**Hand-over after the visit to the technical college**

Their robotics course wants a small desktop robotic arm with five axes and a gripping hand, worked from a PC. Students will use it for pick-and-place exercises. It is also the exhibit for the lectures on gearing, so its drives should give the lecturer several kinds of transmission to open up and explain.

- Quantity: one machine a year.
- Payload 50 g at full reach. Reach at least 275 mm from the waist's axis to the fingertips.
- Objects up to 30 mm across, picked up from the bench top.
- Travel, at least: waist 160° each way, shoulder 35° in all, elbow 80° each way, wrist bend 160° in all, wrist roll 160° each way.
- Slow is fine. An axis may take 30 s over its full travel, and the axes may move one after another.
- Base within 240 × 170 mm, whole arm under 1.6 kg. It stands loose on the bench.
- It must keep its pose when the power goes.
- Students will push the joints by hand and drive them into their ends. Nothing may break.
- Each of the five axes reports its movement to the PC.
- Supply is the college's 12 V, 2 A adapter with a 5.5 × 2.1 mm plug. The PC has a parallel port, so we need a 25-way D socket. One switch cuts everything, and a stop signal from the PC halts the motion.
- Dry classroom, a few hours a week.

Cost matters moderately: a middle-priced teaching machine. We are an instrument workshop used to small gears. One machine can't pay for moulds or dies, and one fitter assembles it by hand.

The designer's answer:

**What the shoulder has to lift**

I start with the arm level and straight, 50 g in the fingers. I allow 113 mm from shoulder to elbow, 103 to the wrist and 94 to the fingertips: 310 mm of reach. The fingers move forward by 9 mm as they close, so the load sits up to 306 mm out. With estimated masses of 0.16 kg for housing and upper arm, 0.09 for the forearm and 0.05 for the hand, the shoulder carries 9.81 × (0.05 × 0.306 + 0.05 × 0.26 + 0.09 × 0.165 + 0.16 × 0.04) = 0.49 N m.

A motor at each joint is the usual answer. Three small motors of 41.5 g at the wrist, for bend, roll and grip, would add 3 × 0.0415 × 9.81 × 0.216 = 0.26 N m, over half as much again, before their gearboxes. So the motors go in the base, and gears and shafts carry the motion out. The lecturer wants to show that anyway.

Six motors in the base would work and be simpler. They weigh 249 g. But the axes may move in turn, so one motor can serve all six motions through a selector. With twelve solenoids of 12.6 g, plungers included, that is 193 g plus gears, and the course gains a planetary drive it can watch shifting. I accept the extra parts for that.

The elbow's axis stands upright, so the forearm swings sideways. With a level axis the elbow would hold about 0.21 N m. Upright, and with the shoulder tilted its full 20°, it holds 0.21 × sin 20° = 0.07 N m.

**Six outputs across the base**

Six planetary units lie on one hexagon shaft at 15.5 mm pitch: 93 mm, with the motor beside them in a base 150 mm wide. Each has a carrier keyed to the shaft, three 12-tooth planets and three rings of 37, 34 and 31 teeth. The 34-tooth ring is the output. Hold the 31 and it turns at 1 − 31/34 = 3/34 of the carrier's speed; hold the 37 and it turns at 3/34 backwards. With neither held it is in neutral. A laser-cut brass pawl, pulled by a solenoid, catches a ring's tabs. The tabs have a 10° ramp, which throws the pawl out at about 114 N mm on the output ring.

The motor's 10-tooth pinion drives a 48-tooth crown, so motor to output is 4.8 × 34/3 = 54.4:1. At 4 N mm from the motor and 36% efficiency, the output ring gives 78 N mm.

**Five drives through a turning waist**

The waist turns half a turn each way, and five drives must cross it. Nested tubes would need five thin tubes bored true, each with its own bearings. I use five ring gears instead, stacked at 2.5 mm round the waist's axis, each on three brass rollers. Outside they have 140 teeth of module 0.5; inside, they drive plain 2 mm shafts standing in the column. The centre stays free for a tube of 6 mm bore that passes the arm's encoder leads, and also their 5 × 2.8 mm plugs (diagonal 5.7).

Four rings are acetal. The shoulder's worm stands 25.5 mm off the axis, so its ring has inner teeth far out and a rim of only 2.25 × 1.8 mm. That one is steel, some 70 times stiffer.

At shoulder and elbow, crown gears turning freely on the joint's axle pass each drive to the next link. When such a joint moves, it turns the trains that cross it. Drag springs brake the elbow's and wrist's worms and the hand's screw, so that the idle selector unit turns and not the worm.

**Holding still, and giving way**

Every axis has a single-start worm. Module 0.5 on a 2.75 mm pitch radius gives a lead angle of 5.2°; greased steel on brass at 0.12 has a friction angle of 6.8°, so the worm holds without power. But a locked joint breaks when forced. Between worm and joint I put a wheel held on a steel cone by a spring alone. The heavy spring presses with 57 N and slips at about 67 N mm, the middle one at 38, the light one at 18.

| Axis | Needs, N m | Rated | Gives way at |
|---|---|---|---|
| Waist | friction | 0.53 | 0.74 |
| Shoulder | 0.49 | 1.0 | 1.5 when driven, at its pawls |
| Elbow | 0.07 | 0.16 | 0.22 |
| Wrist bend | 0.07 | 0.10 | 0.15 |
| Wrist roll | little | 0.11 | 0.15 |

The shoulder's rating is the motor's limit: 78 × 66.7 × 0.2 = 1.0 N m. It has no cone clutch, so it doesn't yield when pushed by hand. Its brass sector, 13 teeth of a 72-tooth circle, module 0.6 and 3.5 mm wide, sees 1.5/0.0216 = 70 N at the peak, or 70/(0.6 × 3.5 × 0.43) = 78 MPa on one tooth, which brass bears: even soft C360 yields only at about 120. Ears on both sides of the sector, 0.15 mm away, keep the 3 mm axle almost in pure shear. A ball thrust bearing takes the worm's upward load.

In the hand, an M2 screw pulls a rack that swings two links. The hand has no sensor, so every grip runs until its clutch slips, with 146 N mm on each link. On a 4.25 mm pitch radius that is 34.4 N, and 34.4/(0.5 × 5 × 0.30) = 46 MPa at the tooth root. Printed nylon bears about 12 for good, so the teeth are a brass sector bonded into the printed link.

**Making one of it**

Without moulds, the shells, frames and links are PA12, sintered from powder. Walls are mostly 2 mm in the arm and 3 in the base. Printing doesn't hold a bearing fit, so the close shaft bores are printed at 2.03 and reamed to 2.05. Screws form their own threads in the nylon. Gears are turned, then hobbed, milled or broached: metal where the load is high, acetal for many of those on the motor's side of the worms. There the pinions that cross a joint grip plain shafts and slip if a train jams. Most shafts are 2 mm stainless rod, knurled under pressed gears and grooved for clips.

The forearm is 35 mm wide, so swung square it reaches back to 95.5 mm from the shoulder's axis. The upper arm's sides therefore stop at 95.2, and only its top and bottom ears go on to the axle. A scoop under the forearm takes the hand when the wrist bends down.

Motor, solenoids, thrust bearings, encoders and connectors are bought. The motor's plug has a different pitch from the solenoids', so they can't be swapped. Stalled motor, one solenoid and the 5 V rail draw 1.3 + 0.25 + 0.1 = 1.65 A.

**Putting it together**

The tray is filled from above: transfer shafts, motor, selector, solenoids, boards, gear cover, then rollers and rings in turn. The turret is built round the base cover's lip. Its lower pinions are pressed on while the column shafts' tops can still be backed. Arm, forearm and hand follow. Cover and arm then go onto the tray together, with seven screws from below. For service or a lecture the same seven come out, and a loop in the leads lets the arm be laid beside the tray still plugged in.

**Against the brief**

- Payload: met on torque at full reach. Grip is estimated at 4 N a pad or more, where about 0.5 N is needed; to be tested.
- Reach 310 mm and opening 35.6 mm: met. Bench top: met; the hand points straight down with the arm dipped 9° to 11°. It must start high enough for the fingertips to advance as they close.
- Travel: waist ±180°, shoulder 38°, elbow ±90°, bend 180°, roll ±180°: met, on paper also together at the wrist. The tight corner is from 78° down to the bend's end at 108°, where a straight-down pick lies: a lug standing 30 mm from the roll axis would strike the forearm there when the hand is rolled far round. So the hand's flange is plain and round, 21.5 mm in radius, and its plates' corners keep within that, at √(9.5² + 19.3²) = 21.5; the scoop is cut to 21.9. The open fingers' knuckles pass 26.1 mm below the forearm's middle and its fins reach 25.5, which leaves 0.6. Printed parts vary, so this corner is to be tried on the finished arm. The shoulder rises 20° but dips only 18°. With the hand bent 9.6° down from the forearm, as drawn, a dip of 20° would put the lower fingertip at 137 − 216 × sin 20° − 94.2 × sin 29.6° − 24.1 × cos 29.6° = −4 mm, in the bench; at 18° it clears the bench by 5. With the wrist bent further the hand still reaches the bench, as a pick needs, so the PC's program must stop the shoulder in time.
- Time: met in running time. The slowest is a full roll: 22 s lightly loaded, about 26 s if the motor slows to 6,600 rpm. A solenoid may pull for only 20 s, so that takes two steps. The rest its coil needs between them isn't known; at 26 s only 4 s are left for it, so I must get that figure from the solenoid's maker before release.
- Base 214 × 150 mm: met. Mass 1.4 kg: an estimate, to be weighed.
- Standing loose: met with the arm sideways. The base and column hold 1.1 × 9.81 × 0.068 = 0.73 N m against 0.25 of overhang.
- Pose without power: met on paper; friction to be tested.
- Abuse: met at the four axes with clutches, missed at the shoulder and the fingers. The hand's screw can't be driven backwards, so a finger forced by hand doesn't reach its clutch. Pressed at the fingertips, the arm should tip before the sector yields, if that is half-hard C360, good for about 300 MPa. Over a front corner of the base it tips last, at 0.49 + 0.31 × 0.73/(0.155 − 0.068) = 3.1 N m, or 160 MPa on a tooth. Soft brass would yield there, so the drawing must name the temper. But the arm doesn't tip if someone holds the base down or leans on the upper arm, over the base. In a jam, the shoulder's acetal spindle pinion also comes near its limit; its tooth load must be worked out afresh along with the clutch. The shoulder needs a slipping clutch between sector and arm frame, set above its load of 0.49 N m and below the 0.49 + 0.31 × (0.73 − 0.25)/(0.31 − 0.068) = 1.1 N m at which a push on the fingertips tips the arm; room for it has to be found, and the worm kept from running off the sector's 13 teeth after a slip. In the hand, the screw's nut must sit sprung in the rack, holding the full grip of 2 × 34.4 = 69 N but giving way before teeth or links break; the spring has to be worked out, and may lengthen the hand.
- Movement reports: met, but coarse. One of 256 lines is 1.4°, or 7.5 mm at the load; the roll's disc has 180 lines, of 2° each. The readers' two channels can divide that by four and give the direction, but an axis that is pushed with the power off loses its place. There is no home mark, so the PC must be told the starting pose.
- Supply, D socket, switch and PC stop: met. There is no separate stop button.
- Classroom use: open greased bearings suit it; wear to be tested.
- Transmissions to show: met, with planetary, crown, spur, worm, rack and screw drives.
- Cost: not costed, so a middle price isn't shown; bought parts and workshop hours must be added up before release. The many small gears and the hand-fitted waist journal are where the labour goes.

One habit must be programmed out: bending the wrist also rolls the hand by 30/35 of the angle, and the next step rolls it back.

The model below still has the rigid shoulder sector and the solid rack. I won't release it for making until the shoulder's clutch and the sprung nut are drawn in, and the coil's rest and the cost are known.

design.py (build123d, millimetres) builds the pieces and their assembly, and ends with product, the parts list, where each made piece names the folder of its shop programs. Its other words: bodies: what moves as one, the first standing still; joins: how the copies of a body hold; joints: a tree, each at 0 in the pose drawn; stops: copies that meet at the end of a range; loops: pins that close a linkage; couples: gears, screws, belts and cables; followers: pushed along until they touch; springs: their two ends; cables: drawn only; order: each copy with the way it comes from, and how far; show: about six seconds of the product at work; yearly: how many are made in a year; spec: the ratings, loads, sizes and flows of such a product; drives: what moves each axis; tools: tool points with their payload. Part 1 of 4:

FILE: design.py
"""A five-axis desktop arm that one motor drives through a solenoid-worked planetary selector."""
from dataclasses import dataclass, replace
from math import acos, asin, atan, atan2, cos, degrees, hypot, pi, radians, sin, sqrt, tan

from build123d import *


# Axes and pose
SHOULDER_Z = 136  # above the tray's underside
UPPER_L = 113  # shoulder to elbow
FORE_L = 103  # elbow to wrist
POSE = 9.6
WAIST_RANGE, SHOULDER_RANGE, ELBOW_RANGE, ROLL_RANGE = 180, 20, 90, 180  # each way, but the shoulder's is upward
SHOULDER_DIP = 18  # below level: further down, the open hand would meet the bench
PITCH_RANGE, PITCH_UP = 180, 72  # upward, the hand's flange comes to the forearm's edge 5 further on
PITCH_DOWN = PITCH_RANGE - PITCH_UP
WALL = 2
PLAY = 0.2  # between faces that pass each other
THRUST = 0.05  # behind a crown, which its pinion presses back, and at each end of a worm's shaft, which is pressed to a feeler gauge
FOOT_D, FOOT_H, FOOT_T, FOOT_X, FOOT_Y = 10, 3, 1, (-118, 82), 68  # FOOT_T stands out of the tray

# Base: x to the rear, z from the tray's underside
BASE_FRONT, BASE_REAR, BASE_W = -125, 89, 150
BASE_WALL, FLOOR, ROOF = 3, 5, 4
FEET = [(x, side * FOOT_Y) for x in FOOT_X for side in (1, -1)]
TRAY_H, COVER_Z, BEVEL_X, BEVEL_Y = 12, 35, 8, 6
COLLAR_R, COLLAR_Z, LIP_Z, JOURNAL_R = 48.3, 51, 48.5, 31
HUMP_W, HUMP_Z, HUMP_FOOT, HUMP_TOP = 108, 54.5, (14, 76), (28, 67)
STUD_X, STUD_Y = -104, 59
HUMP_STUD_X, HUMP_STUD_Y = (32, 63), 50
COVER_SCREWS = [(x, side * y) for x, y in ((STUD_X, STUD_Y), (-54, 64.5), (72, 64)) for side in (1, -1)] + [(20, -64)]
PANEL_X, PANEL_W, PANEL_Z, SOCKET_Z = 78, 104, 30, 21.5  # rear panel
DSUB_Y, DSUB_PITCH, JACK_Y, SWITCH_Y = -20, 47.04, 17, 38  # DB-25 to IEC 60807-3
DSUB_SHELL, DSUB_CUT = (41.3, 10.7), (42, 11.6)  # its rear shell, and the panel's opening
SKIRT = 4  # the cover's skirt in the tray
BOARD_Z, BOARD_T, BOARD_EDGE = 7.5, 1.6, 4
POWER_X, POWER_SIZE, CONTROL_X, CONTROL_SIZE = -100, (36, 104), 63.5, (27, 116)

# The boards' sockets, from each board's middle
ENCODER_PLUGS = [(-10.6, 6 + 8.5 * k) for k in range(5)]
CONTROL_PROPS = [(-3, 33), (-3, 13), (-3, -21)]  # posts under the board
PC_PLUG, CONTROL_BUS_PLUG = (-9, -9), (-9, -34)
POWER_BUS_PLUG, MOTOR_PLUG, SUPPLY_PLUG = (-12.5, -30), (0, 47), (-12.5, 40)
MOTOR_PLUG_PITCH = 2.5  # JST EH
COIL_PLUG_X, COIL_PLUGS_Y = 9, [7.25 * (k - 5.5) for k in range(12)]

# Gearing
M, SHOULDER_M, PRESSURE = 0.5, 0.6, 20
SHAFT, AXLE = 2, 3
BORE, GRIP = 1.984, 0.05  # pressed on a knurl: a metal gear's bore is 5/64 inch, and a plastic bore is GRIP under its shaft
SLIP_BORE = 1.95  # an acetal pinion on a plain length of shaft, which it grips with about 50 N mm
PRESS_BORE, ROLL_HUB, ROLL_HUB_D = 1.97, 2, 3.6  # the roll's steel pinion, reamed and pressed on the plain end of its shaft
FIT, REAMED_OFF = 0.05, 0.02  # what a reamed bore is over its shaft, so that it passes the knurls; what a printed one is under that
RUN, FLOAT = 0.2, 0.3  # what a printed bore is over a steel shaft, and over a printed journal
FACE, PINION, SPUR, GRIP_SPUR, ROLL_SPUR, ROLL_SHIFT = 3, 10, 25, 20, 40, 0.15
SIDE_CROWN, SMALL_CROWN, CROWN, BIG_CROWN = 16, 20, 30, 48
PINION_R = M * PINION / 2
SLIP_HUB, SLIP_HUB_D, LONG_HUB, LONG_HUB_D = 2, 3.6, 3, 4.2
COLLAR_D, COLLAR_L, COLLAR_NOSE_D = 4, 1.5, 2.7
CLIPS = {SHAFT: (1.5, 4, 0.4), AXLE: (2.3, 6, 0.6)}  # DIN 6799: groove, outside, thickness
CLIP_T, CLIP_PLAY, WASHER_D, WASHER_BORE, WASHER_T = CLIPS[SHAFT][2], 0.05, 5, 2.2, 0.3
THRUST_D, THRUST_L, THRUST_RING = 6, 3, 0.8  # ball thrust bearing F2-6M
WORM_R, WORM_L, WORM_BACKLASH, WHEEL, ELBOW_WHEEL = 2.75, 9, 0.03, 14, 20
WORM_CD = WORM_R + M * WHEEL / 2
SHOULDER_WORM_R, SHOULDER_WORM_L, SECTOR, SECTOR_T, SECTOR_TEETH = 3.9, 11, 72, 3.5, 13
CROWN_BACK, CROWN_PITCH = 2, 10  # a crown's back from its pitch plane; crown to crown on an axle
MESH_IN, SIDE_MESH_IN, SMALL_MESH_IN, BIG_MESH_IN = 6, 3.6, 4.1, 11.9  # a pinion's inner end from the crown's axis
CROWN_TOP, CROWN_WEB, CROWN_FLANK = 0.45, -0.9, 30  # tooth tips and web from the pitch plane; the flank's angle
# A crown's gaps are V-grooves, narrowest where the pinion rolls true: radius and half width at the pitch plane, from inside to outside
CROWN_GAPS = {SIDE_CROWN: ((3.95, 0.48), (4.3, 0.45), (4.85, 0.67)), SMALL_CROWN: ((4.9, 0.49), (5.4, 0.45), (5.8, 0.58)),
              CROWN: ((7.2, 0.5), (8, 0.46), (8.7, 0.6)), BIG_CROWN: ((12.2, 0.5), (13, 0.48), (14, 0.6))}
CROWN_R = {teeth: gaps[-1][0] for teeth, gaps in CROWN_GAPS.items()}

# Overload clutches: a spring presses a wheel onto a steel cone, between the worm and its joint
CONE_D, CONE_PROUD, CONE_SHORT, CLUTCH_L = (4.4, 3.1), 0.15, 0.3, 7.5
COILS = {"Heavy clutch spring": (0.9, 4.5, 4, 9.1, CLUTCH_L), "Middle clutch spring": (0.7, 3.8, 5, 9.5, CLUTCH_L), "Light clutch spring": (0.6, 3.6, 5, 9.1, CLUTCH_L),
         "Drag spring": (0.4, 3.6, 3, 5, 3.5)}  # wire, outside, coils, free and fitted length
DRAG_L = COILS["Drag spring"][4]

# Selector
SELECTOR_X, SELECTOR_Z, UNIT_PITCH, UNITS = -30, 16.3, 15.5, 6
HEX, CARRIER_HUB, CARRIER_CORE, CHEEK_D = 3, 5, 4.5, 14.8
PLANETS, PLANET_CD, PLANET_PIN, PLANET_PIN_L, PLANET_L = 3, 5.95, 1.5, 8, 5.7
PLANET_TEETH, RING_TEETH = 12, (37, 34, 31)  # reverse, output and forward ring; each is shifted to suit the one centre distance
RING_BORES = dict(zip(RING_TEETH, (17.6, 17.1, 17.1)))
OUTPUT_FACE, OUTPUT_SKIRT, SKIRT_R, RING_BACKLASH = 1.9, (-2.9, 2.35), 11.15, 0.06
RING_ROOT = PLANET_CD + M * (PLANET_TEETH + 2.5) / 2
DRUM_Z = (OUTPUT_FACE / 2 + THRUST, PLANET_L / 2 + THRUST, PLANET_PIN_L / 2 + THRUST, UNIT_PITCH / 2 - THRUST)  # a brake ring: teeth, chip room, bearing, end
DRUM_R, TAB_R, TABS, TAB_W, TAB_RAMP, TAB_Z, TAB_FILLET = 10.3, 11.6, 12, 2, 10, 3.1, 0.5
TRANSFER_Y = [(k - (UNITS - 1) / 2) * UNIT_PITCH for k in range(UNITS)]
UNIT_OFFSET = PINION_R + CROWN_BACK
UNIT_Y = [y - UNIT_OFFSET for y in TRANSFER_Y]
MOTOR_Y = 56
MOTOR_X = SELECTOR_X + BIG_MESH_IN + 10
BLOCK_Y, BLOCK_T, BLOCK_SCREW_X = (UNIT_Y[0] - UNIT_PITCH / 2 - THRUST, MOTOR_Y), 5, 8.5
PAWL_X, PAWL_T, PAWL_TIP, PAWL_LIFT, PAWL_OFFSET = 16.7, 1, 1.2, 1.6, UNIT_PITCH / 4
PAWL_TIP_R, PAWL_RAMP = 10.75, 22  # the tip's corner rides on a tab's ramp, whose slope sets the torque at which the pawl is thrown out
PAWL_CONTACT = TAB_R - 0.2
HEEL_L, HEEL_H = 7.5, 1  # the pawl's back stop
PAWL_L = sqrt(PAWL_X**2 - PAWL_CONTACT**2)
PAWL_SLANT = degrees(atan(PAWL_CONTACT / PAWL_L))
RACK_T, RACK_HALF, RACK_SCREW_X, RACK_SCREW_Y, RACK_BACK = 2.9, 56, (-6, -23), 52.5, -29
RACK_WEB, RACK_H, COIL_SETTING = (-6.2, -4.2), 14, 0.4
COIL_L, COIL_W, COIL_H, COIL_AXIS, COIL_HOLES, EYE_X, PLUNGER_D, LINK_PIN = 20, 12, 11, 6.3, 10, 15.6, 4, 1.5
PLUNGER_Z = RACK_T + COIL_AXIS
STROKE = round(PLUNGER_Z * PAWL_LIFT / PAWL_L, 1)
COIL_X = -EYE_X - STROKE
HEX_TURN = 30  # a flat faces the planet
BLOCK_FOOT, BLOCK_HALF = 9, 12
COILS_Y = [(k - (UNITS - 1) / 2) * UNIT_PITCH - PAWL_OFFSET for k in range(UNITS)]
ROD_L = 98
CLIP_X, CLIP_D = 12.8, 7.2
SPRING_L = CLIP_X + STROKE - COIL_L / 2
CROWN_ROOM = CROWN_R[BIG_CROWN] + 1  # the selector's shaft sags under load
MOTOR_D, MOTOR_FLATS, MOTOR_L, MOTOR_BOSS = 24.2, 18.3, 30.8, 8

# Ring stack
DECK_X, DECK_Y, DECK_Z, DECK_TOP, DECK_SEAT = (-47, 49.5), (-57, 60), 30.7, 32.7, 22
DECK_SCREWS = [(-12, -52), (30, -44), (45, -16), (35, 50), (-16, 46)]
RING_OUTER, RING_T, RING_PITCH, TRACK_H, RING_TRACK = 140, 1.8, 2.5, 0.6, (32.6, 33.7)  # the track is a smooth rib under the teeth
SMALL_PINION, RING_PINION, BIG_PINION = 12, 16, 24
SPINDLE_TEETH = [RING_PINION] * 4 + [SMALL_PINION] * 2
COLUMN_TEETH = [SMALL_PINION] * 2 + [RING_PINION] * 2 + [BIG_PINION]
RING_Z = [DECK_TOP + 0.9 + k * RING_PITCH for k in range(6)]  # the sixth level is the waist's own gear
ROLLER_D, ROLLER_T, ROLLER_HUB, ROLLER_PIN_L, ROLLER_ANGLES = 10, 0.55, 4.6, 18, (80, 190, 300)
ROLLER_R = RING_TRACK[1] + (ROLLER_D + FIT) / 2
ROLLERS = [(ROLLER_R * cos(radians(angle)), ROLLER_R * sin(radians(angle))) for angle in ROLLER_ANGLES]
SPINDLE_Y = TRANSFER_Y[:-1] + [TRANSFER_Y[-1] - WORM_CD]
SPINDLES = [(sqrt((M * (RING_OUTER + teeth) / 2) ** 2 - y**2), y) for teeth, y in zip(SPINDLE_TEETH, SPINDLE_Y)]
SPINDLE_FOOT, SPINDLE_POST, SPINDLE_TOP = 8, 12.5, 48
SPINDLE_HUB = 5.2  # the small crown's hub from its pitch plane
SEAT_T, SEAT_W = 3, 6
FIRST_SEAT = SELECTOR_X + BIG_MESH_IN + FACE + SLIP_HUB + PLAY
DISC_D, DISC_BORE, DISC_T, TRACK_R = 19.4, 5.6, 0.3, 7.8  # code discs
READER = (3.6, 7, 2.2)  # along the radius, along the track, thick
LEAD_D = 1.2
TUBE_D, TUBE_BORE = 7.6, 6  # the waist's tube passes a JST SH plug, 5 x 2.8
WINDOW_X, WINDOW_W = (-4, 24), 9  # in the tray's floor: the leads are drawn through it as the cover comes down
READER_GAP = 0.5
WAIST_DISC_Z = DECK_Z + 0.3

# What the tray carries
TRANSFER_START = SELECTOR_X + BIG_MESH_IN
LAST_SEAT = [x - SMALL_MESH_IN - FACE - PLAY - SEAT_T for x, _ in SPINDLES[:-1]] + [SPINDLES[-1][0] - WORM_L / 2 - THRUST - SEAT_T]
SEATS = [(x + SEAT_T / 2, y) for last, y in zip(LAST_SEAT, TRANSFER_Y) for x in (FIRST_SEAT, last)]
SEAT_TOP = SELECTOR_Z + (SHAFT + RUN) / 2
RACK_AT = (SELECTOR_X - PAWL_X, -UNIT_OFFSET)
RACK_SCREWS = [(RACK_AT[0] + x, RACK_AT[1] + y) for x in RACK_SCREW_X for y in (-RACK_SCREW_Y, RACK_SCREW_Y)]
BLOCKS_Y = (BLOCK_Y[0] - BLOCK_T / 2, BLOCK_Y[1] + BLOCK_T / 2)
BLOCK_SCREWS = [(SELECTOR_X + x, y) for y in BLOCKS_Y for x in (-BLOCK_SCREW_X, BLOCK_SCREW_X)]
SADDLE_X = MOTOR_X + 18
WELL_X, WELL_Y = (-78.5, TRANSFER_START + 2.5), (-54.5, 55.5)  # the floor is sunk under the solenoids and the selector
CROWN_BACKS = UNIT_Y + [MOTOR_Y - UNIT_OFFSET]

# Column and turret: x toward the hand
COLUMN_R, COLUMN_TOP, RIBS, RIB_DEPTH = 42, 108.2, 12, 0.9
COLUMN_WALL = 4.5
COLUMN_Z = COLLAR_Z + PLAY
TURRET_Z = COLUMN_Z + WALL
INNER_Y, OUTER_Y = 7.5, 7.5 + CROWN_PITCH
WORM_X = -(SHOULDER_M * SECTOR / 2 + SHOULDER_WORM_R)
COLUMN_SHAFTS = [(0, INNER_Y), (0, -INNER_Y), (0, OUTER_Y), (0, -OUTER_Y), (WORM_X, 0)]  # pitch, hand, roll, elbow, shoulder
TURRET_SCREWS = [(26, 0), (-16, 21), (-16, -21)]
TURRET_FLOOR = TURRET_Z + 2.5
WAIST_HUB, WAIST_BORE, WAIST_TOP, BOSS_D = 68, 41, LIP_Z - 0.1, 5
KEEPER_H = 0.4  # the rib under the waist gear
INNER_EAR = (SECTOR_T / 2 + 0.15, INNER_Y - PINION_R - M - PLAY)  # each side of the sector
STOP_R, STOP_Z, STOP_HALF, STOP_AT, STOP_OVER = (37.8, 39.9), (COLLAR_Z - 1.2, COLUMN_Z + 1.3), 6, 135, 5  # the waist's floating stop
STOP_TRAVEL = WAIST_RANGE + STOP_OVER - (180 - 2 * STOP_HALF)
CHEEK_Y, CHEEK_T, EAR_T = OUTER_Y + PINION_R + CROWN_BACK + THRUST, 3, 4.5
EAR_Y = CHEEK_Y + CHEEK_T + DISC_T + PLAY
BRIDGE_Z = SHOULDER_Z - MESH_IN - FACE - SLIP_HUB - PLAY

# Shoulder housing and upper arm: x from the shoulder axis toward the hand
HOOD_REAR, HOOD_FRONT, HOOD_W, HOOD_TOP_W, HOOD_H, HOOD_CREASE = -62, 52, 89, 45.4, 54, -1
HOOD_SCREW = (25.2, 11.5)
ARM_W, ARM_H, ARM_CHAMFER, ARM_END, ARM_NOSE, ARM_NOSE_R, EAR = 50, 48, (8, 8), 104, 124.5, 7, 2.2
CAP_D, CAP_H, WRIST_CAP_D, WRIST_CAP_H = 12.6, 5.6, 14, 4.2
WALL_1, GAP_X, WALL_2, WALL_3, WALL_4 = MESH_IN + FACE + THRUST, 20, 30.2, 58, 75  # cross walls of the arm frame
PLANES = [GAP_X + PLAY, WALL_2 + 4 + PLAY, WALL_2 - PLAY - FACE]  # the spur pairs of pitch, hand and roll
ARM_SCREW_Y = 8
ELBOW_SECTOR, ELBOW_IDLER, ELBOW_PINION, ELBOW_HUB, ELBOW_WASHER = 52, 32, 14, 7, 0.5
IDLER_X = UPPER_L - M * (ELBOW_SECTOR + ELBOW_IDLER) / 2
ELBOW_SPINDLE_Y = -OUTER_Y + WORM_R + M * ELBOW_WHEEL / 2
ELBOW_SPINDLE_X = IDLER_X - sqrt((M * (ELBOW_IDLER + ELBOW_PINION) / 2) ** 2 - ELBOW_SPINDLE_Y**2)
IDLER_Z = -19.8
LEAD_WAY = (17.5, 12)  # beside the arm frame's web

# Forearm: x from the elbow axis
FORE_W, FORE_H, FORE_CHAMFER, FORE_START, FORE_END = 35, 43, (6.5, 4.7), 8, 93
FINS, FIN_X, FIN_T, FIN_PITCH, FIN_W, FIN_H = 5, 61, 3.4, 5.4, 49, 51  # the open fingers' knuckles pass below
FORK_R, FORK_Y = 10.5, 12.3
KNUCKLE_REAR, KNUCKLE_LOW, LEDGE_SLOT = -12.5, -14.6, 14.9  # the forearm's round end
PROW_X = UPPER_L - FORE_W / 2 - PLAY
FRAME_W, FRAME_H, FRAME_END = 23.6, 28, 91.6
LAY_END, LAY_WINDOW = 22, (13, 18.5)
LAY_WORM_X = LAY_END + THRUST + WORM_L / 2
WALL_B = LAY_WORM_X + PINION_R + SPINDLE_HUB + THRUST
FORE_SCREWS = (46, 68)
SCOOP_X, SCOOP_Z = 72, -8.5  # from here and below here the forearm is solid, round the scoop for the hand

# Wrist and hand: x from the wrist axis
CARRIER_Y, CARRIER_H, CARRIER_END, CARRIER_WALL, BLOCK_X = 11.8, 22, 18, 1.3, 8.8
SLEEVE_TEETH, SLEEVE_D, SLEEVE_X, SLEEVE_FACE, SLEEVE_END = 35, 11, 7.1, 1.3, 25
SLEEVE_FLANGE, CARRIER_CHEEK, CROWN_FLAT = (15, BLOCK_X - 0.1), 1.2, 5.6
WRIST_SCREW, CARRIER_FLOOR_X = (12.6, 8.1), 4.9
FLANGE_D, FLANGE_X = 43, (18.5, 26)
PLATE_Y, PLATE_T, PLATE = 7, 2.5, [(26, 19.3), (33, 19.3), (56, 10.2)]  # within the flange's round, so that the bent hand can roll in the scoop
PAD_BLOCK = (42.5, 11.7, 13)  # the raised panel on each plate: its end, half height, face
HAND_SCREW_Z = 14
LINK_TEETH, RACK_W, RACK_X = 17, 5, (21, 37)
LINK_FLAT, LINK_BOND = 1.85, 0.1  # the grip sector's flat from its axis, and the epoxy behind it
LINK_FORK_R, LINK_FORK_L = 3.6, 7  # the rear link's fork round that sector, which tapers into the link
REAR_PIVOT, FRONT_PIVOT = (30.5, 7), (50.5, 4)
REAR_KNUCKLE, FRONT_KNUCKLE = (39.5, 26.9), (62.4, 23.3)
RACK_PITCH_Z = REAR_PIVOT[1] - M * LINK_TEETH / 2
FINGER_W, KNUCKLE_D, KNUCKLE_L, LINK_W, LINK_T = 11.6, 5, 22, 5.6, 4.4
FINGER_TIP, PAD_X, PAD_Z, PAD_T = 94.2, 67.5, 17.8, 1
PAD_GROOVE, PAD_GROOVES = 0.3, [2.4 * k for k in range(1, 11)]  # across the pad, from its rear end
FINGER = [(REAR_KNUCKLE[0], 24.4), (PAD_X - 2, 24.4), (PAD_X - 0.5, PAD_Z + PAD_T), (FINGER_TIP, PAD_Z + PAD_T), (FINGER_TIP, 24.1), (70.5, 30.9), (PAD_X, 27.6), (REAR_KNUCKLE[0], 27.6)]
GRIP_RANGE = 40  # the rear links' swing from open to shut
PIVOTS = [(x, side * z) for x, z in (REAR_PIVOT, FRONT_PIVOT) for side in (1, -1)]
PIVOT_PIN_L = ROLLER_PIN_L

# Inside the arm, the wrist and the hand
TONGUE = (17, 4)  # the sector's tongue in the arm frame: its end, half height
SECTOR_HUB = 5
REAR_SHAFTS = [(y, 0) for _, y in COLUMN_SHAFTS[:4]]
FRONT_SHAFTS = [(0, CROWN_PITCH), (0, 0), (0, -CROWN_PITCH)]  # pitch, hand, roll
SIDE_SHAFTS = [(-WORM_CD, 0), (WORM_CD, 0)]  # pitch, roll
ELBOW_WORM_X = ELBOW_SPINDLE_X - WORM_L / 2
LEDGE_Z = FORE_H / 2 - EAR - DISC_T - READER_GAP - READER[2]
CAP_GRIP = 3  # how far an axle reaches into its cap
WRIST_PLANE = WORM_CD + PINION_R
CARRIER_IN = CARRIER_H / 2 - CARRIER_WALL
HUB_D, SPINDLE_HUB_D, MOTOR_HUB_D, IDLER_HUB_D = 4.6, 4.6, 7, 6
IDLER_BOSS, GRIP_BOSS = (2 * (MESH_IN - PLAY), 1), (2 * (SMALL_MESH_IN - 0.25), CROWN_TOP)  # inside a crown's teeth: diameter, top
SECTOR_FLAT = FORE_START - 0.02
WRIST_SCREWS = [(WRIST_SCREW[0], y) for y in (-WRIST_SCREW[1], WRIST_SCREW[1])]
ROLL_DISC_X = FLANGE_X[0] - DISC_T
ROLL_READER_X = ROLL_DISC_X - READER_GAP - READER[2]
ROLL_LEAD_Z = -TRACK_R
SLEEVE_KEY, SLEEVE_FLAT, SLEEVE_STEP, SLEEVE_POCKET = (20.5, 23), 4.5, 12.6, 17.8
RACK_HALF_H = RACK_PITCH_Z + M
RACK_GAPS = range(-1, 4)
GRIP_SCREW_L, GRIP_THREAD, RACK_THREAD, GRIP_PITCH, RACK_BACKLASH = 22, 8.4, 10, 0.4, 0.04
HAND_SCREWS = [(sum(FLANGE_X) / 2, z) for z in (-HAND_SCREW_Z, HAND_SCREW_Z)]

# Lengths of shafts and axles
TRANSFER_L = [round(x - SMALL_MESH_IN - TRANSFER_START, 1) for x, _ in SPINDLES[:-1]]
COLUMN_L = [round(SHOULDER_Z - MESH_IN - z, 1) for z in RING_Z[:4]] + [round(SHOULDER_Z + SHOULDER_WORM_L / 2 + THRUST_L + 4 - RING_Z[4], 1)]
REAR_L = [round(x + FACE - MESH_IN, 1) for x in PLANES] + [round(ELBOW_WORM_X + WORM_L - MESH_IN, 1)]
FRONT_START = (PLANES[0], WALL_2, PLANES[0])
FRONT_L = [round(UPPER_L - MESH_IN - x, 1) for x in FRONT_START]
SIDE_START, SPINDLE_LOW = LAY_WORM_X + PINION_R - CROWN_WEB, 0.2 + WALL - ARM_H / 2
CROSS_L, IDLER_L = 26.8, 7
LAY_L, SIDE_L, CENTRE_L = round(LAY_WORM_X + WORM_L / 2 - MESH_IN, 2), round(FORE_L - MESH_IN - SIDE_START, 2), round(FORE_L - SMALL_MESH_IN - MESH_IN, 1)
CLIP_Y = EAR_Y + EAR_T + 0.05
AXLE_L = (round(2 * CLIP_Y + 4, 1), ARM_H + 2 * CAP_GRIP, FORE_W + 2 * CAP_GRIP)

# Thread-forming screws: shank, pilot, clearance, head's pocket
BIG, SMALL = (2.9, 2.3, 3.2, 6.2), (2.2, 1.7, 2.5, 4.7)
CUT, KEEP = Mode.SUBTRACT, Mode.INTERSECT
UP = (Align.CENTER, Align.CENTER, Align.MIN)
REAMED = []  # the bores of a printed piece that are reamed in a jig: mouth, way, diameter, depth


# Features. Each adds to the part that is being built, or cuts it.
def block(xs, ys, zs, mode=Mode.ADD):
    with Locations(tuple(sum(span) / 2 for span in (xs, ys, zs))):
        Box(*(abs(b - a) for a, b in (xs, ys, zs)), mode=mode)


def both(half):
    return -half, half


def rounds(axis, spots, span, d, mode=Mode.ADD):
    """Bosses or holes along an axis, at the spots (the other two coordinates, in the order x, y, z)."""
    k = "xyz".index(axis)
    with Locations(*[Plane((*spot[:k], min(span), *spot[k:]), z_dir=[float(i == k) for i in range(3)]) for spot in spots]):
        Cylinder(d / 2, abs(span[1] - span[0]), align=UP, mode=mode)


def prism(axis, outline, span, mode=Mode.ADD):
    """An outline (points or a sketch, in the other two coordinates) extruded along an axis."""
    plane = {"x": Plane.YZ.offset(min(span)), "y": Plane.XZ.offset(-max(span)), "z": Plane.XY.offset(min(span))}[axis]
    faces = [Face(Wire.make_polygon(outline))] if isinstance(outline, list) else outline.faces()
    extrude([plane * face for face in faces], abs(span[1] - span[0]), dir=plane.z_dir, mode=mode)


def lathe(outline, mode=Mode.ADD):
    """An outline of (radius, z) revolved about z."""
    revolve(Face(Wire.make_polygon([(r, 0, z) for r, z in outline])), Axis.Z, mode=mode)


def lead_in(axis, spots, mouth, way, d, size=0.3):
    """Chamfers the mouths of holes of diameter d that run from mouth along +axis (way 1) or -axis (way -1)."""
    k = "xyz".index(axis)
    with Locations(*[Plane((*spot[:k], mouth, *spot[k:]), z_dir=[way * float(i == k) for i in range(3)]) for spot in spots]):
        Cone(d / 2 + size, d / 2 - 0.1, size + 0.1, align=UP, mode=CUT)


def bores(axis, spots, span, d):
    """Through holes with a lead-in at the span's first end."""
    rounds(axis, spots, span, d, CUT)
    lead_in(axis, spots, span[0], 1 if span[1] > span[0] else -1, d)


def journals(axis, spots, span, d=SHAFT):
    """Bearings for a shaft of diameter d: printed small, and reamed to size."""
    bores(axis, spots, span, d + FIT - REAMED_OFF)
    k = "xyz".index(axis)
    REAMED.extend(([*spot[:k], span[0], *spot[k:]], [(i == k) * (1 if span[1] > span[0] else -1) for i in range(3)], d + FIT, abs(span[1] - span[0])) for spot in spots)


def arc(radii, zs, middle, half, mode=Mode.ADD):
    """A piece of a ring about z, half degrees to each side of its middle."""
    section = Face(Wire.make_polygon([(radii[0], 0, zs[0]), (radii[1], 0, zs[0]), (radii[1], 0, zs[1]), (radii[0], 0, zs[1])]))
    revolve(section.rotate(Axis.Z, middle - half), Axis.Z, 2 * half, mode=mode)


def countersunk(axis, spots, span):
    """Clearance holes for the countersunk screws, whose heads lie flush at the span's first end."""
    rounds(axis, spots, span, SMALL[2], CUT)
    lead_in(axis, spots, span[0], 1 if span[1] > span[0] else -1, SMALL[2], SMALL[0] - SMALL[2] / 2)


def relief(axis, spot, span, hub, d):
    """Sinks a face that a code disc passes, all but a thrust ring."""
    with BuildPart() as ring:
        rounds(axis, [spot], span, d)
        rounds(axis, [spot], span, hub, CUT)
    add(ring.part, mode=CUT)


def octagon(w, h, chamfer, inset=0):
    slant = atan2(chamfer[1], chamfer[0])
    y, z = w / 2 - inset, h / 2 - inset
    a, b = w / 2 - chamfer[0] - inset * tan(slant / 2), h / 2 - chamfer[1] - inset * tan(pi / 4 - slant / 2)
    return [(y, b), (a, z), (-a, z), (-y, b), (-y, -b), (-a, -z), (a, -z), (y, -b)]


def nose(root, half, centre, r):
    """A lug that runs from a root of this half width, by tangents, round a circle on the x axis."""
    turn = atan2(half, root - centre) + (1 if root > centre else -1) * acos(r / hypot(half, root - centre))
    x, y = centre + r * cos(turn), r * sin(turn)
    tip = (centre - r if root > centre else centre + r, 0)
    return Face(Wire([*Wire.make_polygon([(x, y), (root, half), (root, -half), (x, -y)], close=False).edges(), Edge.make_three_point_arc((x, -y), tip, (x, y))]))


def polar(r, angle):
    return r * cos(angle), r * sin(angle)


# Gears: each has its axis along z and a tooth on +x
def involute(angle):
    return tan(angle) - angle


def half_tooth(teeth, r, m=M, backlash=0.0):
    """Half the angle of a tooth at radius r."""
    base = m * teeth / 2 * cos(radians(PRESSURE))
    return (pi / 2 - backlash / m) / teeth + involute(radians(PRESSURE)) - involute(acos(min(1, base / r)))


def spur_outline(teeth, m=M, backlash=0.06, above=1.0, below=1.25, turn=0.0, some=None):
    """Involute teeth, above and below the pitch circle by so many modules. some: only these teeth, closed through the axis."""
    r = m * teeth / 2
    tip, root = r + above * m, r - below * m
    start = max(r * cos(radians(PRESSURE)), root)
    edges, corners = [], []
    for k in some or range(teeth):
        at = lambda radius, side: polar(radius, 2 * pi * (k + turn) / teeth + side * half_tooth(teeth, radius, m, backlash))
        for side in (-1, 1):
            edges.append(Edge.make_three_point_arc(at(start, side), at(0.6 * start + 0.4 * tip, side), at(tip, side)))
            if start > root:
                edges.append(Edge.make_line(at(root, side), at(start, side)))
        edges.append(Edge.make_line(at(tip, -1), at(tip, 1)))
        corners += [at(root, -1), at(root, 1)]
    corners += [(0, 0), (0, 0), corners[0]] if some else [corners[0]]
    edges += [Edge.make_line(a, b) for a, b in zip(corners[1::2], corners[2::2])]
    return Face(Wire(edges))


def ring_gaps(teeth, turn=0.5, backlash=0.1, depth=1.25):
    """What is cut out of a ring to leave inner teeth."""
    return spur_outline(teeth, backlash=-backlash, above=depth, below=0.7, turn=turn)


def planet_gaps(teeth):
    """The gaps of a selector ring, shifted so that the planets run in it at PLANET_CD."""
    base, planet_base = (M * z / 2 * cos(radians(PRESSURE)) for z in (teeth, PLANET_TEETH))
    angle = acos((base - planet_base) / PLANET_CD)
    widening = M * (teeth - PLANET_TEETH) * (involute(angle) - involute(radians(PRESSURE))) + RING_BACKLASH
    return spur_outline(teeth, backlash=-widening, above=RING_ROOT / M - teeth / 2, below=teeth / 2 - RING_BORES[teeth] / 2 / M, turn=0.5)


def crown(teeth, back, hubs=(), back_hub=None):
    """Face teeth toward +z on a pitch plane at z = 0. hubs: (diameter, top) inside the teeth; back_hub: (diameter, end)."""
    (inner, _), _, (outer, _) = CROWN_GAPS[teeth]
    lathe([(0, -back), (outer, -back), (outer, CROWN_TOP), (inner, CROWN_TOP), (inner, CROWN_WEB), (0, CROWN_WEB)])
    slope, top = tan(radians(CROWN_FLANK)), CROWN_TOP + 0.05
    stations = [(inner - 0.15, CROWN_GAPS[teeth][0][1]), CROWN_GAPS[teeth][1], (outer + 0.01, CROWN_GAPS[teeth][2][1])]
    gap = Solid.make_loft([Wire.make_polygon([(r, 0, -half / slope), (r, half + top * slope, top), (r, -half - top * slope, top)]) for r, half in stations], ruled=True)
    for first in (0, 1):  # neighbouring gaps meet above the teeth
        add([gap.rotate(Axis.Z, 360 * (k + 0.5) / teeth) for k in range(first, teeth, 2)], mode=CUT)
    for d, end in hubs:
        rounds("z", [(0, 0)], (CROWN_WEB, end), d)
    if back_hub:
        rounds("z", [(0, 0)], (back_hub[1], -back), back_hub[0])


def helical(outline, width, r, lead_angle):
    twist = degrees(width * tan(lead_angle) / r)
    return Solid.extrude_linear_with_rotation(outline.rotate(Axis.Z, -twist / 2).translate((0, 0, -width / 2)), (0, 0, -width / 2), (0, 0, width), twist)


def lead_angle(m, worm_r):
    return atan(m / (2 * worm_r))


def worm_gap(m):
    """Width of the worm's groove at its root."""
    return round(pi * m / 2 - 2 * 1.2 * m * tan(radians(PRESSURE)), 2)


def worm(m, r, length):
    """One right-hand start, with a crest on +x at z = 0."""
    lead, root, tip = pi * m, r - 1.2 * m, r + m
    gap, rise = worm_gap(m) / 2, (tip + 0.05 - root) * tan(radians(PRESSURE))
    with BuildPart() as part:
        Cylinder(tip, length, rotation=(0, 0, 90))
        section = Face(Wire.make_polygon([(root, 0, -gap), (tip + 0.05, 0, -gap - rise), (tip + 0.05, 0, gap + rise), (root, 0, gap)]))
        groove = Solid.sweep(section, Wire([Edge.make_helix(lead, lead, root)]), is_frenet=True)
        turns = int(length / 2 / lead) + 2
        for k in range(-turns, turns - 1):
            add(groove.translate((0, 0, (k + 0.5) * lead)), mode=CUT)
        bores("z", [(0, 0)], (length / 2, -length / 2), BORE)
    return part.part


def spur(teeth, width=FACE, shift=0.0, bore=BORE):
    with BuildPart() as part:
        prism("z", spur_outline(teeth, backlash=0.06 - 2 * shift * M * tan(radians(PRESSURE)), above=1 + shift, below=1.25 - shift), (0, width))
        bores("z", [(0, 0)], (width, 0), bore)
    return part.part


def slip_gear(teeth, width, hub, hub_d):
    """An acetal pinion that grips a plain length of its shaft. It lies on the motor's side of the worms, and slips only if a train jams."""
    with BuildPart() as part:
        prism("z", spur_outline(teeth), (0, width))
        rounds("z", [(0, 0)], (width, width + hub), hub_d)
        bores("z", [(0, 0)], (width + hub, 0), SLIP_BORE)
    return part.part


def cone_seat():
    lathe([(0, FACE / 2), (CONE_D[0] / 2, FACE / 2), (CONE_D[1] / 2, -FACE / 2), (0, -FACE / 2)], CUT)


def worm_wheel(teeth):
    with BuildPart() as part:
        add(helical(spur_outline(teeth, backlash=WORM_BACKLASH), FACE, M * teeth / 2, lead_angle(M, WORM_R)))
        cone_seat()
    return part.part


def make_clutch_cone():
    """About the middle of its wheel."""
    small = CONE_D[1] + (CONE_D[0] - CONE_D[1]) * CONE_SHORT / FACE
    with BuildPart() as part:
        lathe([(0, FACE / 2 + CONE_PROUD), (CONE_D[0] / 2, FACE / 2 + CONE_PROUD), (CONE_D[0] / 2, FACE / 2), (small / 2, CONE_SHORT - FACE / 2), (0, CONE_SHORT - FACE / 2)])
        Hole(BORE / 2)
    return part.part


def coil(name):
    wire, outside, _, _, fitted = COILS[name]
    with BuildPart() as part:
        Cylinder(outside / 2, fitted, align=UP)
        Hole(outside / 2 - wire)
    return part.part


def make_heavy_clutch_spring():
    return coil("Heavy clutch spring")


def make_middle_clutch_spring():
    return coil("Middle clutch spring")


def make_light_clutch_spring():
    return coil("Light clutch spring")


def make_drag_spring():
    """Takes up a worm's or screw's end float, and brakes it with 1.5 N mm: a joint that the train crosses then turns the idle selector unit, and not the worm."""
    return coil("Drag spring")


def make_pinion():
    return spur(PINION)


def make_slip_pinion():
    return slip_gear(PINION, FACE, SLIP_HUB, SLIP_HUB_D)


def make_spindle_pinion():
    return slip_gear(RING_PINION, RING_T, LONG_HUB, LONG_HUB_D)


def make_small_spindle_pinion():
    return slip_gear(SMALL_PINION, RING_T, LONG_HUB, LONG_HUB_D)


def make_column_pinion():
    return spur(RING_PINION, RING_T)


def make_small_pinion():
    return spur(SMALL_PINION, RING_T)


def make_shoulder_pinion():
    return spur(BIG_PINION, RING_T)


def make_roll_pinion():
    """Pressed on the plain end of its shaft. Its hub lengthens the fit, and ends just short of the roll crown's."""
    with BuildPart() as part:
        prism("z", spur_outline(PINION), (0, FACE))
        rounds("z", [(0, 0)], (FACE, FACE + ROLL_HUB), ROLL_HUB_D)
        bores("z", [(0, 0)], (FACE + ROLL_HUB, 0), PRESS_BORE)
    return part.part


def make_roll_gear():
    return spur(ROLL_SPUR, shift=ROLL_SHIFT)


def make_elbow_pinion():
    return spur(ELBOW_PINION)


def make_elbow_idler():
    return spur(ELBOW_IDLER)


def make_elbow_sector():
    """Its flat lies against the forearm's end, and its hub stands on the thrust washer."""
    low = EAR + ELBOW_WASHER - ARM_H / 2 - IDLER_Z
    with BuildPart() as part:
        prism("z", spur_outline(ELBOW_SECTOR), (0, FACE))
        rounds("z", [(0, 0)], (low, 0), ELBOW_HUB)
        block((SECTOR_FLAT, FORE_L), both(FORE_W), (0, FACE), CUT)
        bores("z", [(0, 0)], (FACE, low), AXLE + FIT)
    return part.part


def make_spur_gear():
    return spur(SPUR)


def make_grip_gear():
    with BuildPart() as part:
        prism("z", spur_outline(GRIP_SPUR), both(FACE / 2))
        cone_seat()
    return part.part


def make_worm():
    return worm(M, WORM_R, WORM_L)


def make_shoulder_worm():
    return worm(SHOULDER_M, SHOULDER_WORM_R, SHOULDER_WORM_L)


def make_clutch_wheel():
    return worm_wheel(WHEEL)


def make_elbow_wheel():
    return worm_wheel(ELBOW_WHEEL)


def make_collar():
    with BuildPart() as part:
        Cylinder(COLLAR_D / 2, COLLAR_L, align=UP)
        bores("z", [(0, 0)], (COLLAR_L, 0), BORE)
    return part.part


def make_thrust_collar():
    """Seats the drag spring of the hand's screw. Its nose runs through that spring, and bears on the sleeve when the hand opens to its end."""
    end = 2 * THRUST - DRAG_L
    with BuildPart() as part:
        Cylinder(COLLAR_D / 2, COLLAR_L, align=UP)
        rounds("z", [(0, 0)], (end, 0), COLLAR_NOSE_D)
        Hole(BORE / 2)
        lead_in("z", [(0, 0)], end, 1, BORE, 0.1)
    return part.part


def shaft(length, name=None, d=SHAFT):
    """With the grooves for its clips. The straight knurls under its pressed gears and caps are not drawn; they are listed in KNURLS."""
    with BuildPart() as part:
        Cylinder(d / 2, length, align=UP)
        chamfer(part.edges().filter_by(GeomType.CIRCLE), 0.3)
        for near, far in GROOVES.get(name, ()):
            lathe([(CLIPS[d][0] / 2, near), (d, near), (d, far), (CLIPS[d][0] / 2, far)], CUT)
    return part.part


def pressed_crown(teeth):
    with BuildPart() as part:
        crown(teeth, CROWN_BACK, back_hub=(SPINDLE_HUB_D, -SPINDLE_HUB))
        bores("z", [(0, 0)], (CROWN_WEB, -SPINDLE_HUB), BORE)
    return part.part


def make_spindle_crown():
    return pressed_crown(SMALL_CROWN)


def make_side_crown():
    return pressed_crown(SIDE_CROWN)


def idler_crown(top):
    """Turns freely on the shoulder or elbow axle, and passes a drive from one link to the next."""
    with BuildPart() as part:
        crown(CROWN, CROWN_BACK, [IDLER_BOSS, (IDLER_HUB_D, top)])
        bores("z", [(0, 0)], (top, -CROWN_BACK), AXLE + FIT)
    return part.part


def make_idler_crown():
    return idler_crown(CROWN_PITCH - CROWN_BACK - 0.02)


def make_inner_crown():
    """Its short hub leaves room for the ears beside the shoulder's sector."""
    return idler_crown(INNER_Y + PINION_R - INNER_EAR[1] - THRUST)


# Selector: z along the shaft from a unit's middle, a planet on +x


def hexagon(across, turn=0):
    return [polar(across / sqrt(3), radians(turn + 60 * k)) for k in range(6)]


def make_selector_shaft():
    hex_l = BLOCK_Y[1] - BLOCK_Y[0] - 2 * THRUST
    with BuildPart() as part:
        rounds("z", [(0, 0)], (-BLOCK_T, hex_l + BLOCK_T), HEX - RUN)
        chamfer(part.edges().filter_by(GeomType.CIRCLE), 0.3)
        prism("z", hexagon(HEX), (0, hex_l))
    return part.part


def planet_spots():
    return [polar(PLANET_CD, 2 * pi * k / PLANETS) for k in range(PLANETS)]


def make_planet_carrier():
    """A spool; hub butts on hub along the shaft. The brake rings keep the planets' pins in."""
    half = [(CARRIER_CORE / 2, DRUM_Z[1]), (CHEEK_D / 2, DRUM_Z[1]), (CHEEK_D / 2, PLANET_PIN_L / 2), (CARRIER_HUB / 2, PLANET_PIN_L / 2), (CARRIER_HUB / 2, UNIT_PITCH / 2), (0, UNIT_PITCH / 2)]
    with BuildPart() as part:
        lathe(half + [(r, -z) for r, z in half[::-1]])
        prism("z", hexagon(HEX + FIT, HEX_TURN), both(UNIT_PITCH), CUT)
        rounds("z", planet_spots(), both(UNIT_PITCH), PLANET_PIN + FIT, CUT)
    return part.part


def make_planet():
    return spur(PLANET_TEETH, PLANET_L, bore=PLANET_PIN + FIT)


def tab_gap(side):
    """The angle of the gap under the pawl."""
    return 270 + side * (90 - PAWL_SLANT)


def tab_outline(side):
    """A brake ring's drum with its tabs."""
    height = TAB_R - DRUM_R + PLAY
    with BuildSketch() as outline:
        Circle(DRUM_R)
        with PolarLocations(TAB_R - height / 2, TABS, tab_gap(side) + 180 / TABS):
            Trapezoid(TAB_W, height, 90 - TAB_RAMP, rotation=-90)
        Circle(TAB_R, mode=KEEP)
        fillet([corner for corner in outline.vertices() if abs(hypot(corner.X, corner.Y) - DRUM_R) < 0.001 and len([edge for edge in outline.edges().filter_by(GeomType.LINE) if edge.distance_to(corner) < 0.001])], TAB_FILLET + 0.02)
    return outline.sketch


def brake_ring(teeth, side):
    """Idles on the carrier's hub until a pawl catches one of its tabs."""
    span = lambda a, b: (side * a, side * b)
    tabs = tab_outline(side)
    with BuildPart() as part:
        rounds("z", [(0, 0)], span(DRUM_Z[0], TAB_Z), 2 * DRUM_R)
        prism("z", tabs, span(TAB_Z, DRUM_Z[3]))
        rounds("z", [(0, 0)], span(DRUM_Z[1], DRUM_Z[2]), 2 * (RING_ROOT + FIT), CUT)
        bores("z", [(0, 0)], span(DRUM_Z[2], UNIT_PITCH), CARRIER_HUB + FIT)
        prism("z", planet_gaps(teeth), span(0, DRUM_Z[1]), CUT)
    return part.part


def make_reverse_ring():
    return brake_ring(RING_TEETH[0], -1)


def make_forward_ring():
    return brake_ring(RING_TEETH[2], 1)

def make_output_ring():
    """Its two skirts ride on the brake rings' drums."""
    with BuildPart() as teeth:
        crown(BIG_CROWN, CROWN_BACK, [(2 * SKIRT_R, OUTPUT_SKIRT[1] - CROWN_BACK)], (2 * SKIRT_R, OUTPUT_SKIRT[0] - CROWN_BACK))
    with BuildPart() as part:
        with Locations((0, 0, CROWN_BACK)):
            add(teeth.part)
        for side in (1, -1):
            rounds("z", [(0, 0)], (side * OUTPUT_FACE / 2, side * UNIT_PITCH), 2 * (DRUM_R + FIT), CUT)
        prism("z", planet_gaps(RING_TEETH[1]), both(OUTPUT_FACE), CUT)
    return part.part


def make_motor_crown():
    with BuildPart() as part:
        crown(BIG_CROWN, CROWN_BACK, [(MOTOR_HUB_D, PINION_R - THRUST)], (MOTOR_HUB_D, UNIT_Y[-1] + UNIT_PITCH / 2 - MOTOR_Y + PINION_R))
        prism("z", hexagon(HEX + FIT, HEX_TURN), both(20), CUT)
    return part.part


def make_selector_bearing():
    with BuildPart() as part:
        block(both(BLOCK_HALF), both(BLOCK_T / 2), (BLOCK_FOOT - SELECTOR_Z, BLOCK_FOOT - SELECTOR_Z + 2.5))
        block(both(4), both(BLOCK_T / 2), (BLOCK_FOOT - SELECTOR_Z, 0))
        rounds("y", [(0, 0)], both(BLOCK_T / 2), 8)
        bores("y", [(0, 0)], both(BLOCK_T / 2), HEX)
        lead_in("y", [(0, 0)], BLOCK_T / 2, -1, HEX)
        rounds("z", [(x, 0) for x in both(BLOCK_SCREW_X)], both(20), SMALL[2], CUT)
    return part.part


def pawl_outline():
    """About its pivot, lifted, x toward the selector: the tooth above, the heel behind, the forked tail below."""
    slant = radians(PAWL_SLANT) + PAWL_LIFT / PAWL_L
    along = lambda a, b: (a * cos(slant) - b * sin(slant), a * sin(slant) + b * cos(slant))
    tip, root, back = PAWL_TIP_R - PAWL_CONTACT, 1.4, 3.4
    half = PAWL_TIP / 2 + (root - tip) * tan(radians(PAWL_RAMP))
    tooth = [along(PAWL_L + a, b) for a, b in ((half, back), (half, root), (PAWL_TIP / 2, tip), (-PAWL_TIP / 2, tip), (-half, root))]
    fork, end = LINK_PIN / 2 + 0.1, -PLUNGER_Z - 1.2
    tail = [(2.3, 0.6), (2, end), (fork, end), (fork, 1.1 - PLUNGER_Z), (-fork, 1.1 - PLUNGER_Z), (-fork, end), (-1.55, end), (-1.55, 2.4 - PLUNGER_Z), (-2.3, -HEEL_H)]
    return [(-HEEL_L, -HEEL_H), (-HEEL_L, HEEL_H), (-2.3, HEEL_H), along(3, back), *tooth, along(4.5, 0.4), *tail]


def make_heavy_pawl():
    with BuildPart() as part:
        prism("z", pawl_outline(), (0, PAWL_T))
        Hole((SHAFT + RUN) / 2)
    return part.part


def make_solenoid_rack():
    """Carries six solenoids, in slots by which each pawl's depth is set. Two racks, back to back, hold the pawls' rod between them."""
    slot, girder = PAWL_T / 2 + PLAY, both(RACK_SCREW_Y - 3.5)
    with BuildPart() as part:
        block((RACK_BACK, 2.3), both(RACK_HALF), (0.3, RACK_T))
        block((-5, 2.3), both(RACK_HALF), (0, 0.3))
        for side in (1, -1):
            block((RACK_BACK, -5), (side * girder[1], side * RACK_HALF), (0, 0.3))
        block(RACK_WEB, girder, (RACK_T, RACK_H))  # web and flange keep the rod from giving way under a pawl's load
        block((RACK_WEB[0], -1), girder, (RACK_H - 0.9, RACK_H))
        rounds("x", [(y, PLUNGER_Z) for y in COILS_Y], RACK_WEB, CLIP_D + 2 * PLAY, CUT)
        rounds("y", [(0, 0)], both(ROD_L / 2 + PLAY), SHAFT, CUT)
        for y in COILS_Y:
            block(both(2.9), (y - slot, y + slot), (0, RACK_T), CUT)
            block((-HEEL_L - 0.5, 0), (y - slot, y + slot), (0, HEEL_H), CUT)  # its own pawl's heel rests here
            block((-HEEL_L - 0.5, 2.9), (-y - slot, slot - y), (0, RACK_T), CUT)  # the other rack's pawl swings here
        holes = [(COIL_X + x, y) for y in COILS_Y for x in both(COIL_HOLES / 2)]
        for d, depth in ((2.4, RACK_T), (4.4, RACK_T - 1.5)):
            with BuildSketch():
                with Locations(*holes):
                    SlotCenterToCenter(2 * COIL_SETTING, d)
            extrude(amount=depth, mode=CUT)
        rounds("z", [(x, -y) for x, y in holes], (0, RACK_T), 3.2, CUT)  # for a driver, to the other rack's screws
        rounds("z", [(x, y) for x in RACK_SCREW_X for y in both(RACK_SCREW_Y)], (0, RACK_T), SMALL[2], CUT)
    return part.part


def make_solenoid_frame():
    """Open frame with its coil; the plunger runs along x."""
    with BuildPart() as part:
        block(both(COIL_L / 2), both(COIL_W / 2), (0, COIL_H))
        block(both(COIL_L / 2 - 1), both(COIL_W), (1, COIL_H), CUT)
        rounds("z", [(x, 0) for x in both(COIL_HOLES / 2)], (0, 1), 2, CUT)
        rounds("x", [(0, COIL_AXIS)], both(COIL_L / 2), 8.6)
        rounds("x", [(0, COIL_AXIS)], (-4, COIL_L / 2), PLUNGER_D + 0.1, CUT)
        rounds("x", [(0, COIL_AXIS)], both(COIL_L / 2), 1.7, CUT)
    return part.part


def make_solenoid_plunger():
    with BuildPart() as part:
        rounds("x", [(0, 0)], (-4, EYE_X + 2.2), PLUNGER_D)
        rounds("x", [(0, 0)], (-15, -4), 1.5)  # push pin, unused
        rounds("x", [(0, 0)], (CLIP_X, CLIP_X + 0.6), CLIP_D)
        block((CLIP_X + 1, EYE_X + 3), both(0.6), both(3), CUT)
        rounds("y", [(EYE_X, 0)], both(3), LINK_PIN, CUT)
    return part.part


def make_link_pin():
    with BuildPart() as part:
        add(dowel(LINK_PIN, PLUNGER_D))
        Hole(LINK_PIN / 2 - 0.3)
        block((0, LINK_PIN), both(0.09), (0, PLUNGER_D), CUT)
    return part.part


def make_solenoid_spring():
    with BuildPart() as part:
        Cylinder(2.6, SPRING_L, align=UP)
        Hole(2.3)
    return part.part


# Base
def make_motor():
    with BuildPart() as part:
        rounds("z", [(0, 0)], (-MOTOR_L, 0), MOTOR_D)
        block(both(MOTOR_D), both(MOTOR_FLATS / 2), (-MOTOR_L, 0), KEEP)
        rounds("z", [(0, 0)], (-MOTOR_L - 1.75, 2), MOTOR_BOSS)
        with Locations(*[(x, 0, -MOTOR_L) for x in both(8)]):
            Box(0.4, 2.4, 7)  # terminals
        rounds("z", [(0, 0)], (-3, 2), SHAFT + 0.04, CUT)
    return part.part


def make_motor_shaft():
    with BuildPart() as part:
        rounds("z", [(0, 0)], (-2.9, 10), SHAFT)
        chamfer(part.edges().sort_by(Axis.Z)[-1], 0.2)
    return part.part


def base_outline(inset_x, inset_y, z):
    return Face(Wire.make_polygon([(x, y, z) for x, y in ((BASE_FRONT + inset_x, inset_y - BASE_W / 2), (BASE_REAR - inset_x, inset_y - BASE_W / 2), (BASE_REAR - inset_x, BASE_W / 2 - inset_y), (BASE_FRONT + inset_x, BASE_W / 2 - inset_y))]))


def base_block(inset, zs, mode=Mode.ADD):
    block((BASE_FRONT + inset, BASE_REAR - inset), both(BASE_W / 2 - inset), zs, mode)


def board_holes(size, x=0):
    return [(x + a, b) for a in both(size[0] / 2 - BOARD_EDGE) for b in both(size[1] / 2 - BOARD_EDGE)]


def posts(spots, top, screw, depth):
    rounds("z", spots, (WALL, top), 2 * screw[0] + 0.8)
    bores("z", spots, (top, top - depth), screw[1])


def crown_room():
    for y in CROWN_BACKS:
        rounds("y", [(SELECTOR_X, SELECTOR_Z)], (y - 0.6, y + CROWN_BACK + 1), 2 * CROWN_ROOM, CUT)


def make_tray():
    with BuildPart() as part:
        base_block(0, (0, TRAY_H))
        base_block(BASE_WALL, (FLOOR, TRAY_H), CUT)
        block(WELL_X, WELL_Y, (WALL, FLOOR), CUT)  # wells, posts and seats inside
        block((MOTOR_X - PLAY, MOTOR_X + MOTOR_L + PLAY), (MOTOR_Y - 6, MOTOR_Y + 6), (FLOOR - 1.5, FLOOR), CUT)
        crown_room()
        bores("z", FEET, (0, FOOT_H - FOOT_T), FOOT_D + 2 * PLAY)
        rounds("z", COVER_SCREWS, (WALL, TRAY_H), BIG[3] + 3)
        rounds("z", COVER_SCREWS, (0, TRAY_H - 2.5), BIG[3], CUT)
        rounds("z", COVER_SCREWS, (0, TRAY_H), BIG[2], CUT)
        posts(DECK_SCREWS, DECK_SEAT, BIG, 9)
        posts(RACK_SCREWS, SELECTOR_Z - RACK_T, SMALL, 8.5)
        posts(board_holes(POWER_SIZE, POWER_X) + board_holes(CONTROL_SIZE, CONTROL_X), BOARD_Z, SMALL, 6)
        rounds("z", [(CONTROL_X + x, y) for x, y in CONTROL_PROPS], (WALL, BOARD_Z), 5)
        for y in BLOCKS_Y:
            block((SELECTOR_X - BLOCK_HALF, SELECTOR_X + BLOCK_HALF), (y - BLOCK_T / 2, y + BLOCK_T / 2), (WALL, BLOCK_FOOT))
            block((SELECTOR_X + BLOCK_HALF, SELECTOR_X + BLOCK_HALF + WALL), (y - BLOCK_T / 2, y + BLOCK_T / 2), (WALL, BLOCK_FOOT + 2))  # stop
        bores("z", BLOCK_SCREWS, (BLOCK_FOOT, 1.4), SMALL[1])
        block((FIRST_SEAT, FIRST_SEAT + SEAT_T), (CROWN_BACKS[0] - 2.1, TRANSFER_Y[-1]), (WALL, SEAT_TOP))
        for y in CROWN_BACKS:  # pads that keep the big crowns in mesh
            block((TRANSFER_START, FIRST_SEAT + SEAT_T), (y - 2.1, y - 0.1), (WALL, SEAT_TOP + 1.5))
        with Locations(*[(x, y, WALL) for x, y in SEATS]):
            Box(SEAT_T, SEAT_W, SEAT_TOP - WALL, align=UP)
        with Locations(*[(x, y, SELECTOR_Z) for x, y in SEATS]):
            Box(SEAT_T, SHAFT + RUN, 3, align=UP, mode=CUT)
            Cylinder((SHAFT + RUN) / 2, SEAT_T, rotation=(0, 90, 0), mode=CUT)
        rounds("z", SPINDLES, (WALL, SPINDLE_POST), 5.6)
        bores("z", SPINDLES, (SPINDLE_POST, SPINDLE_FOOT - 0.1), SHAFT + RUN)
        block(WINDOW_X, both(WINDOW_W / 2), (0, FLOOR), CUT)
        rounds("z", [(RACK_AT[0] + COIL_X + x, RACK_AT[1] + y) for y in COILS_Y for x in both(COIL_HOLES / 2)], (0, FLOOR), 3.6, CUT)  # for a driver, to the upper solenoids' screws
        block((-TRACK_R - READER[0] / 2, -TRACK_R + READER[0] / 2), both(READER[1] / 2), (WALL, WAIST_DISC_Z - READER_GAP - READER[2]))
        # motor cradle: front wall, saddle, rear stop
        front, rear = (MOTOR_X - 2.6, MOTOR_X - 0.05), (MOTOR_X + MOTOR_L + 0.1, MOTOR_X + MOTOR_L + 2.1)
        block(front, (MOTOR_Y - 7, MOTOR_Y + 7), (WALL, SELECTOR_Z + 3))
        rounds("x", [(MOTOR_Y, SELECTOR_Z)], front, MOTOR_BOSS + 0.1, CUT)
        block(front, (MOTOR_Y - MOTOR_BOSS / 2 - 0.05, MOTOR_Y + MOTOR_BOSS / 2 + 0.05), (SELECTOR_Z, SELECTOR_Z + 3), CUT)
        saddle = (SADDLE_X, SADDLE_X + 3)
        block(saddle, (MOTOR_Y - MOTOR_FLATS / 2 - 2, MOTOR_Y + MOTOR_FLATS / 2 + 2), (WALL, SELECTOR_Z + 3))
        block(saddle, (MOTOR_Y - MOTOR_FLATS / 2 - 0.05, MOTOR_Y + MOTOR_FLATS / 2 + 0.05), (SELECTOR_Z - MOTOR_D / 2, SELECTOR_Z + 3), CUT)
        for side in (1, -1):
            block(rear, (MOTOR_Y + side * 4.5, MOTOR_Y + side * 8.5), (WALL, SELECTOR_Z))
        # rear panel
        panel = (PANEL_X, PANEL_X + WALL)
        block(panel, both(PANEL_W / 2), (WALL, PANEL_Z))
        for y in (-PANEL_W / 2 + 0.8, 9, PANEL_W / 2 - 0.8):
            block((PANEL_X + WALL, BASE_REAR - BASE_WALL - 2.2), (y - 0.8, y + 0.8), (WALL, TRAY_H))
        block(panel, [DSUB_Y + y for y in both(DSUB_CUT[0] / 2)], [SOCKET_Z + z for z in both(DSUB_CUT[1] / 2)], CUT)
        for side in (1, -1):
            y = DSUB_Y + side * DSUB_PITCH / 2
            rounds("x", [(y, SOCKET_Z)], panel, 3.2, CUT)
            block((PANEL_X - WALL, PANEL_X), (y + side * 2.85, y + side * 4.2), (SOCKET_Z - 3, SOCKET_Z + 3))  # keeps the nut from turning
        rounds("x", [(JACK_Y, SOCKET_Z)], panel, 8.2, CUT)
        block(panel, (SWITCH_Y - 9.55, SWITCH_Y + 9.55), (SOCKET_Z - 6.4, SOCKET_Z + 6.4), CUT)
    return part.part
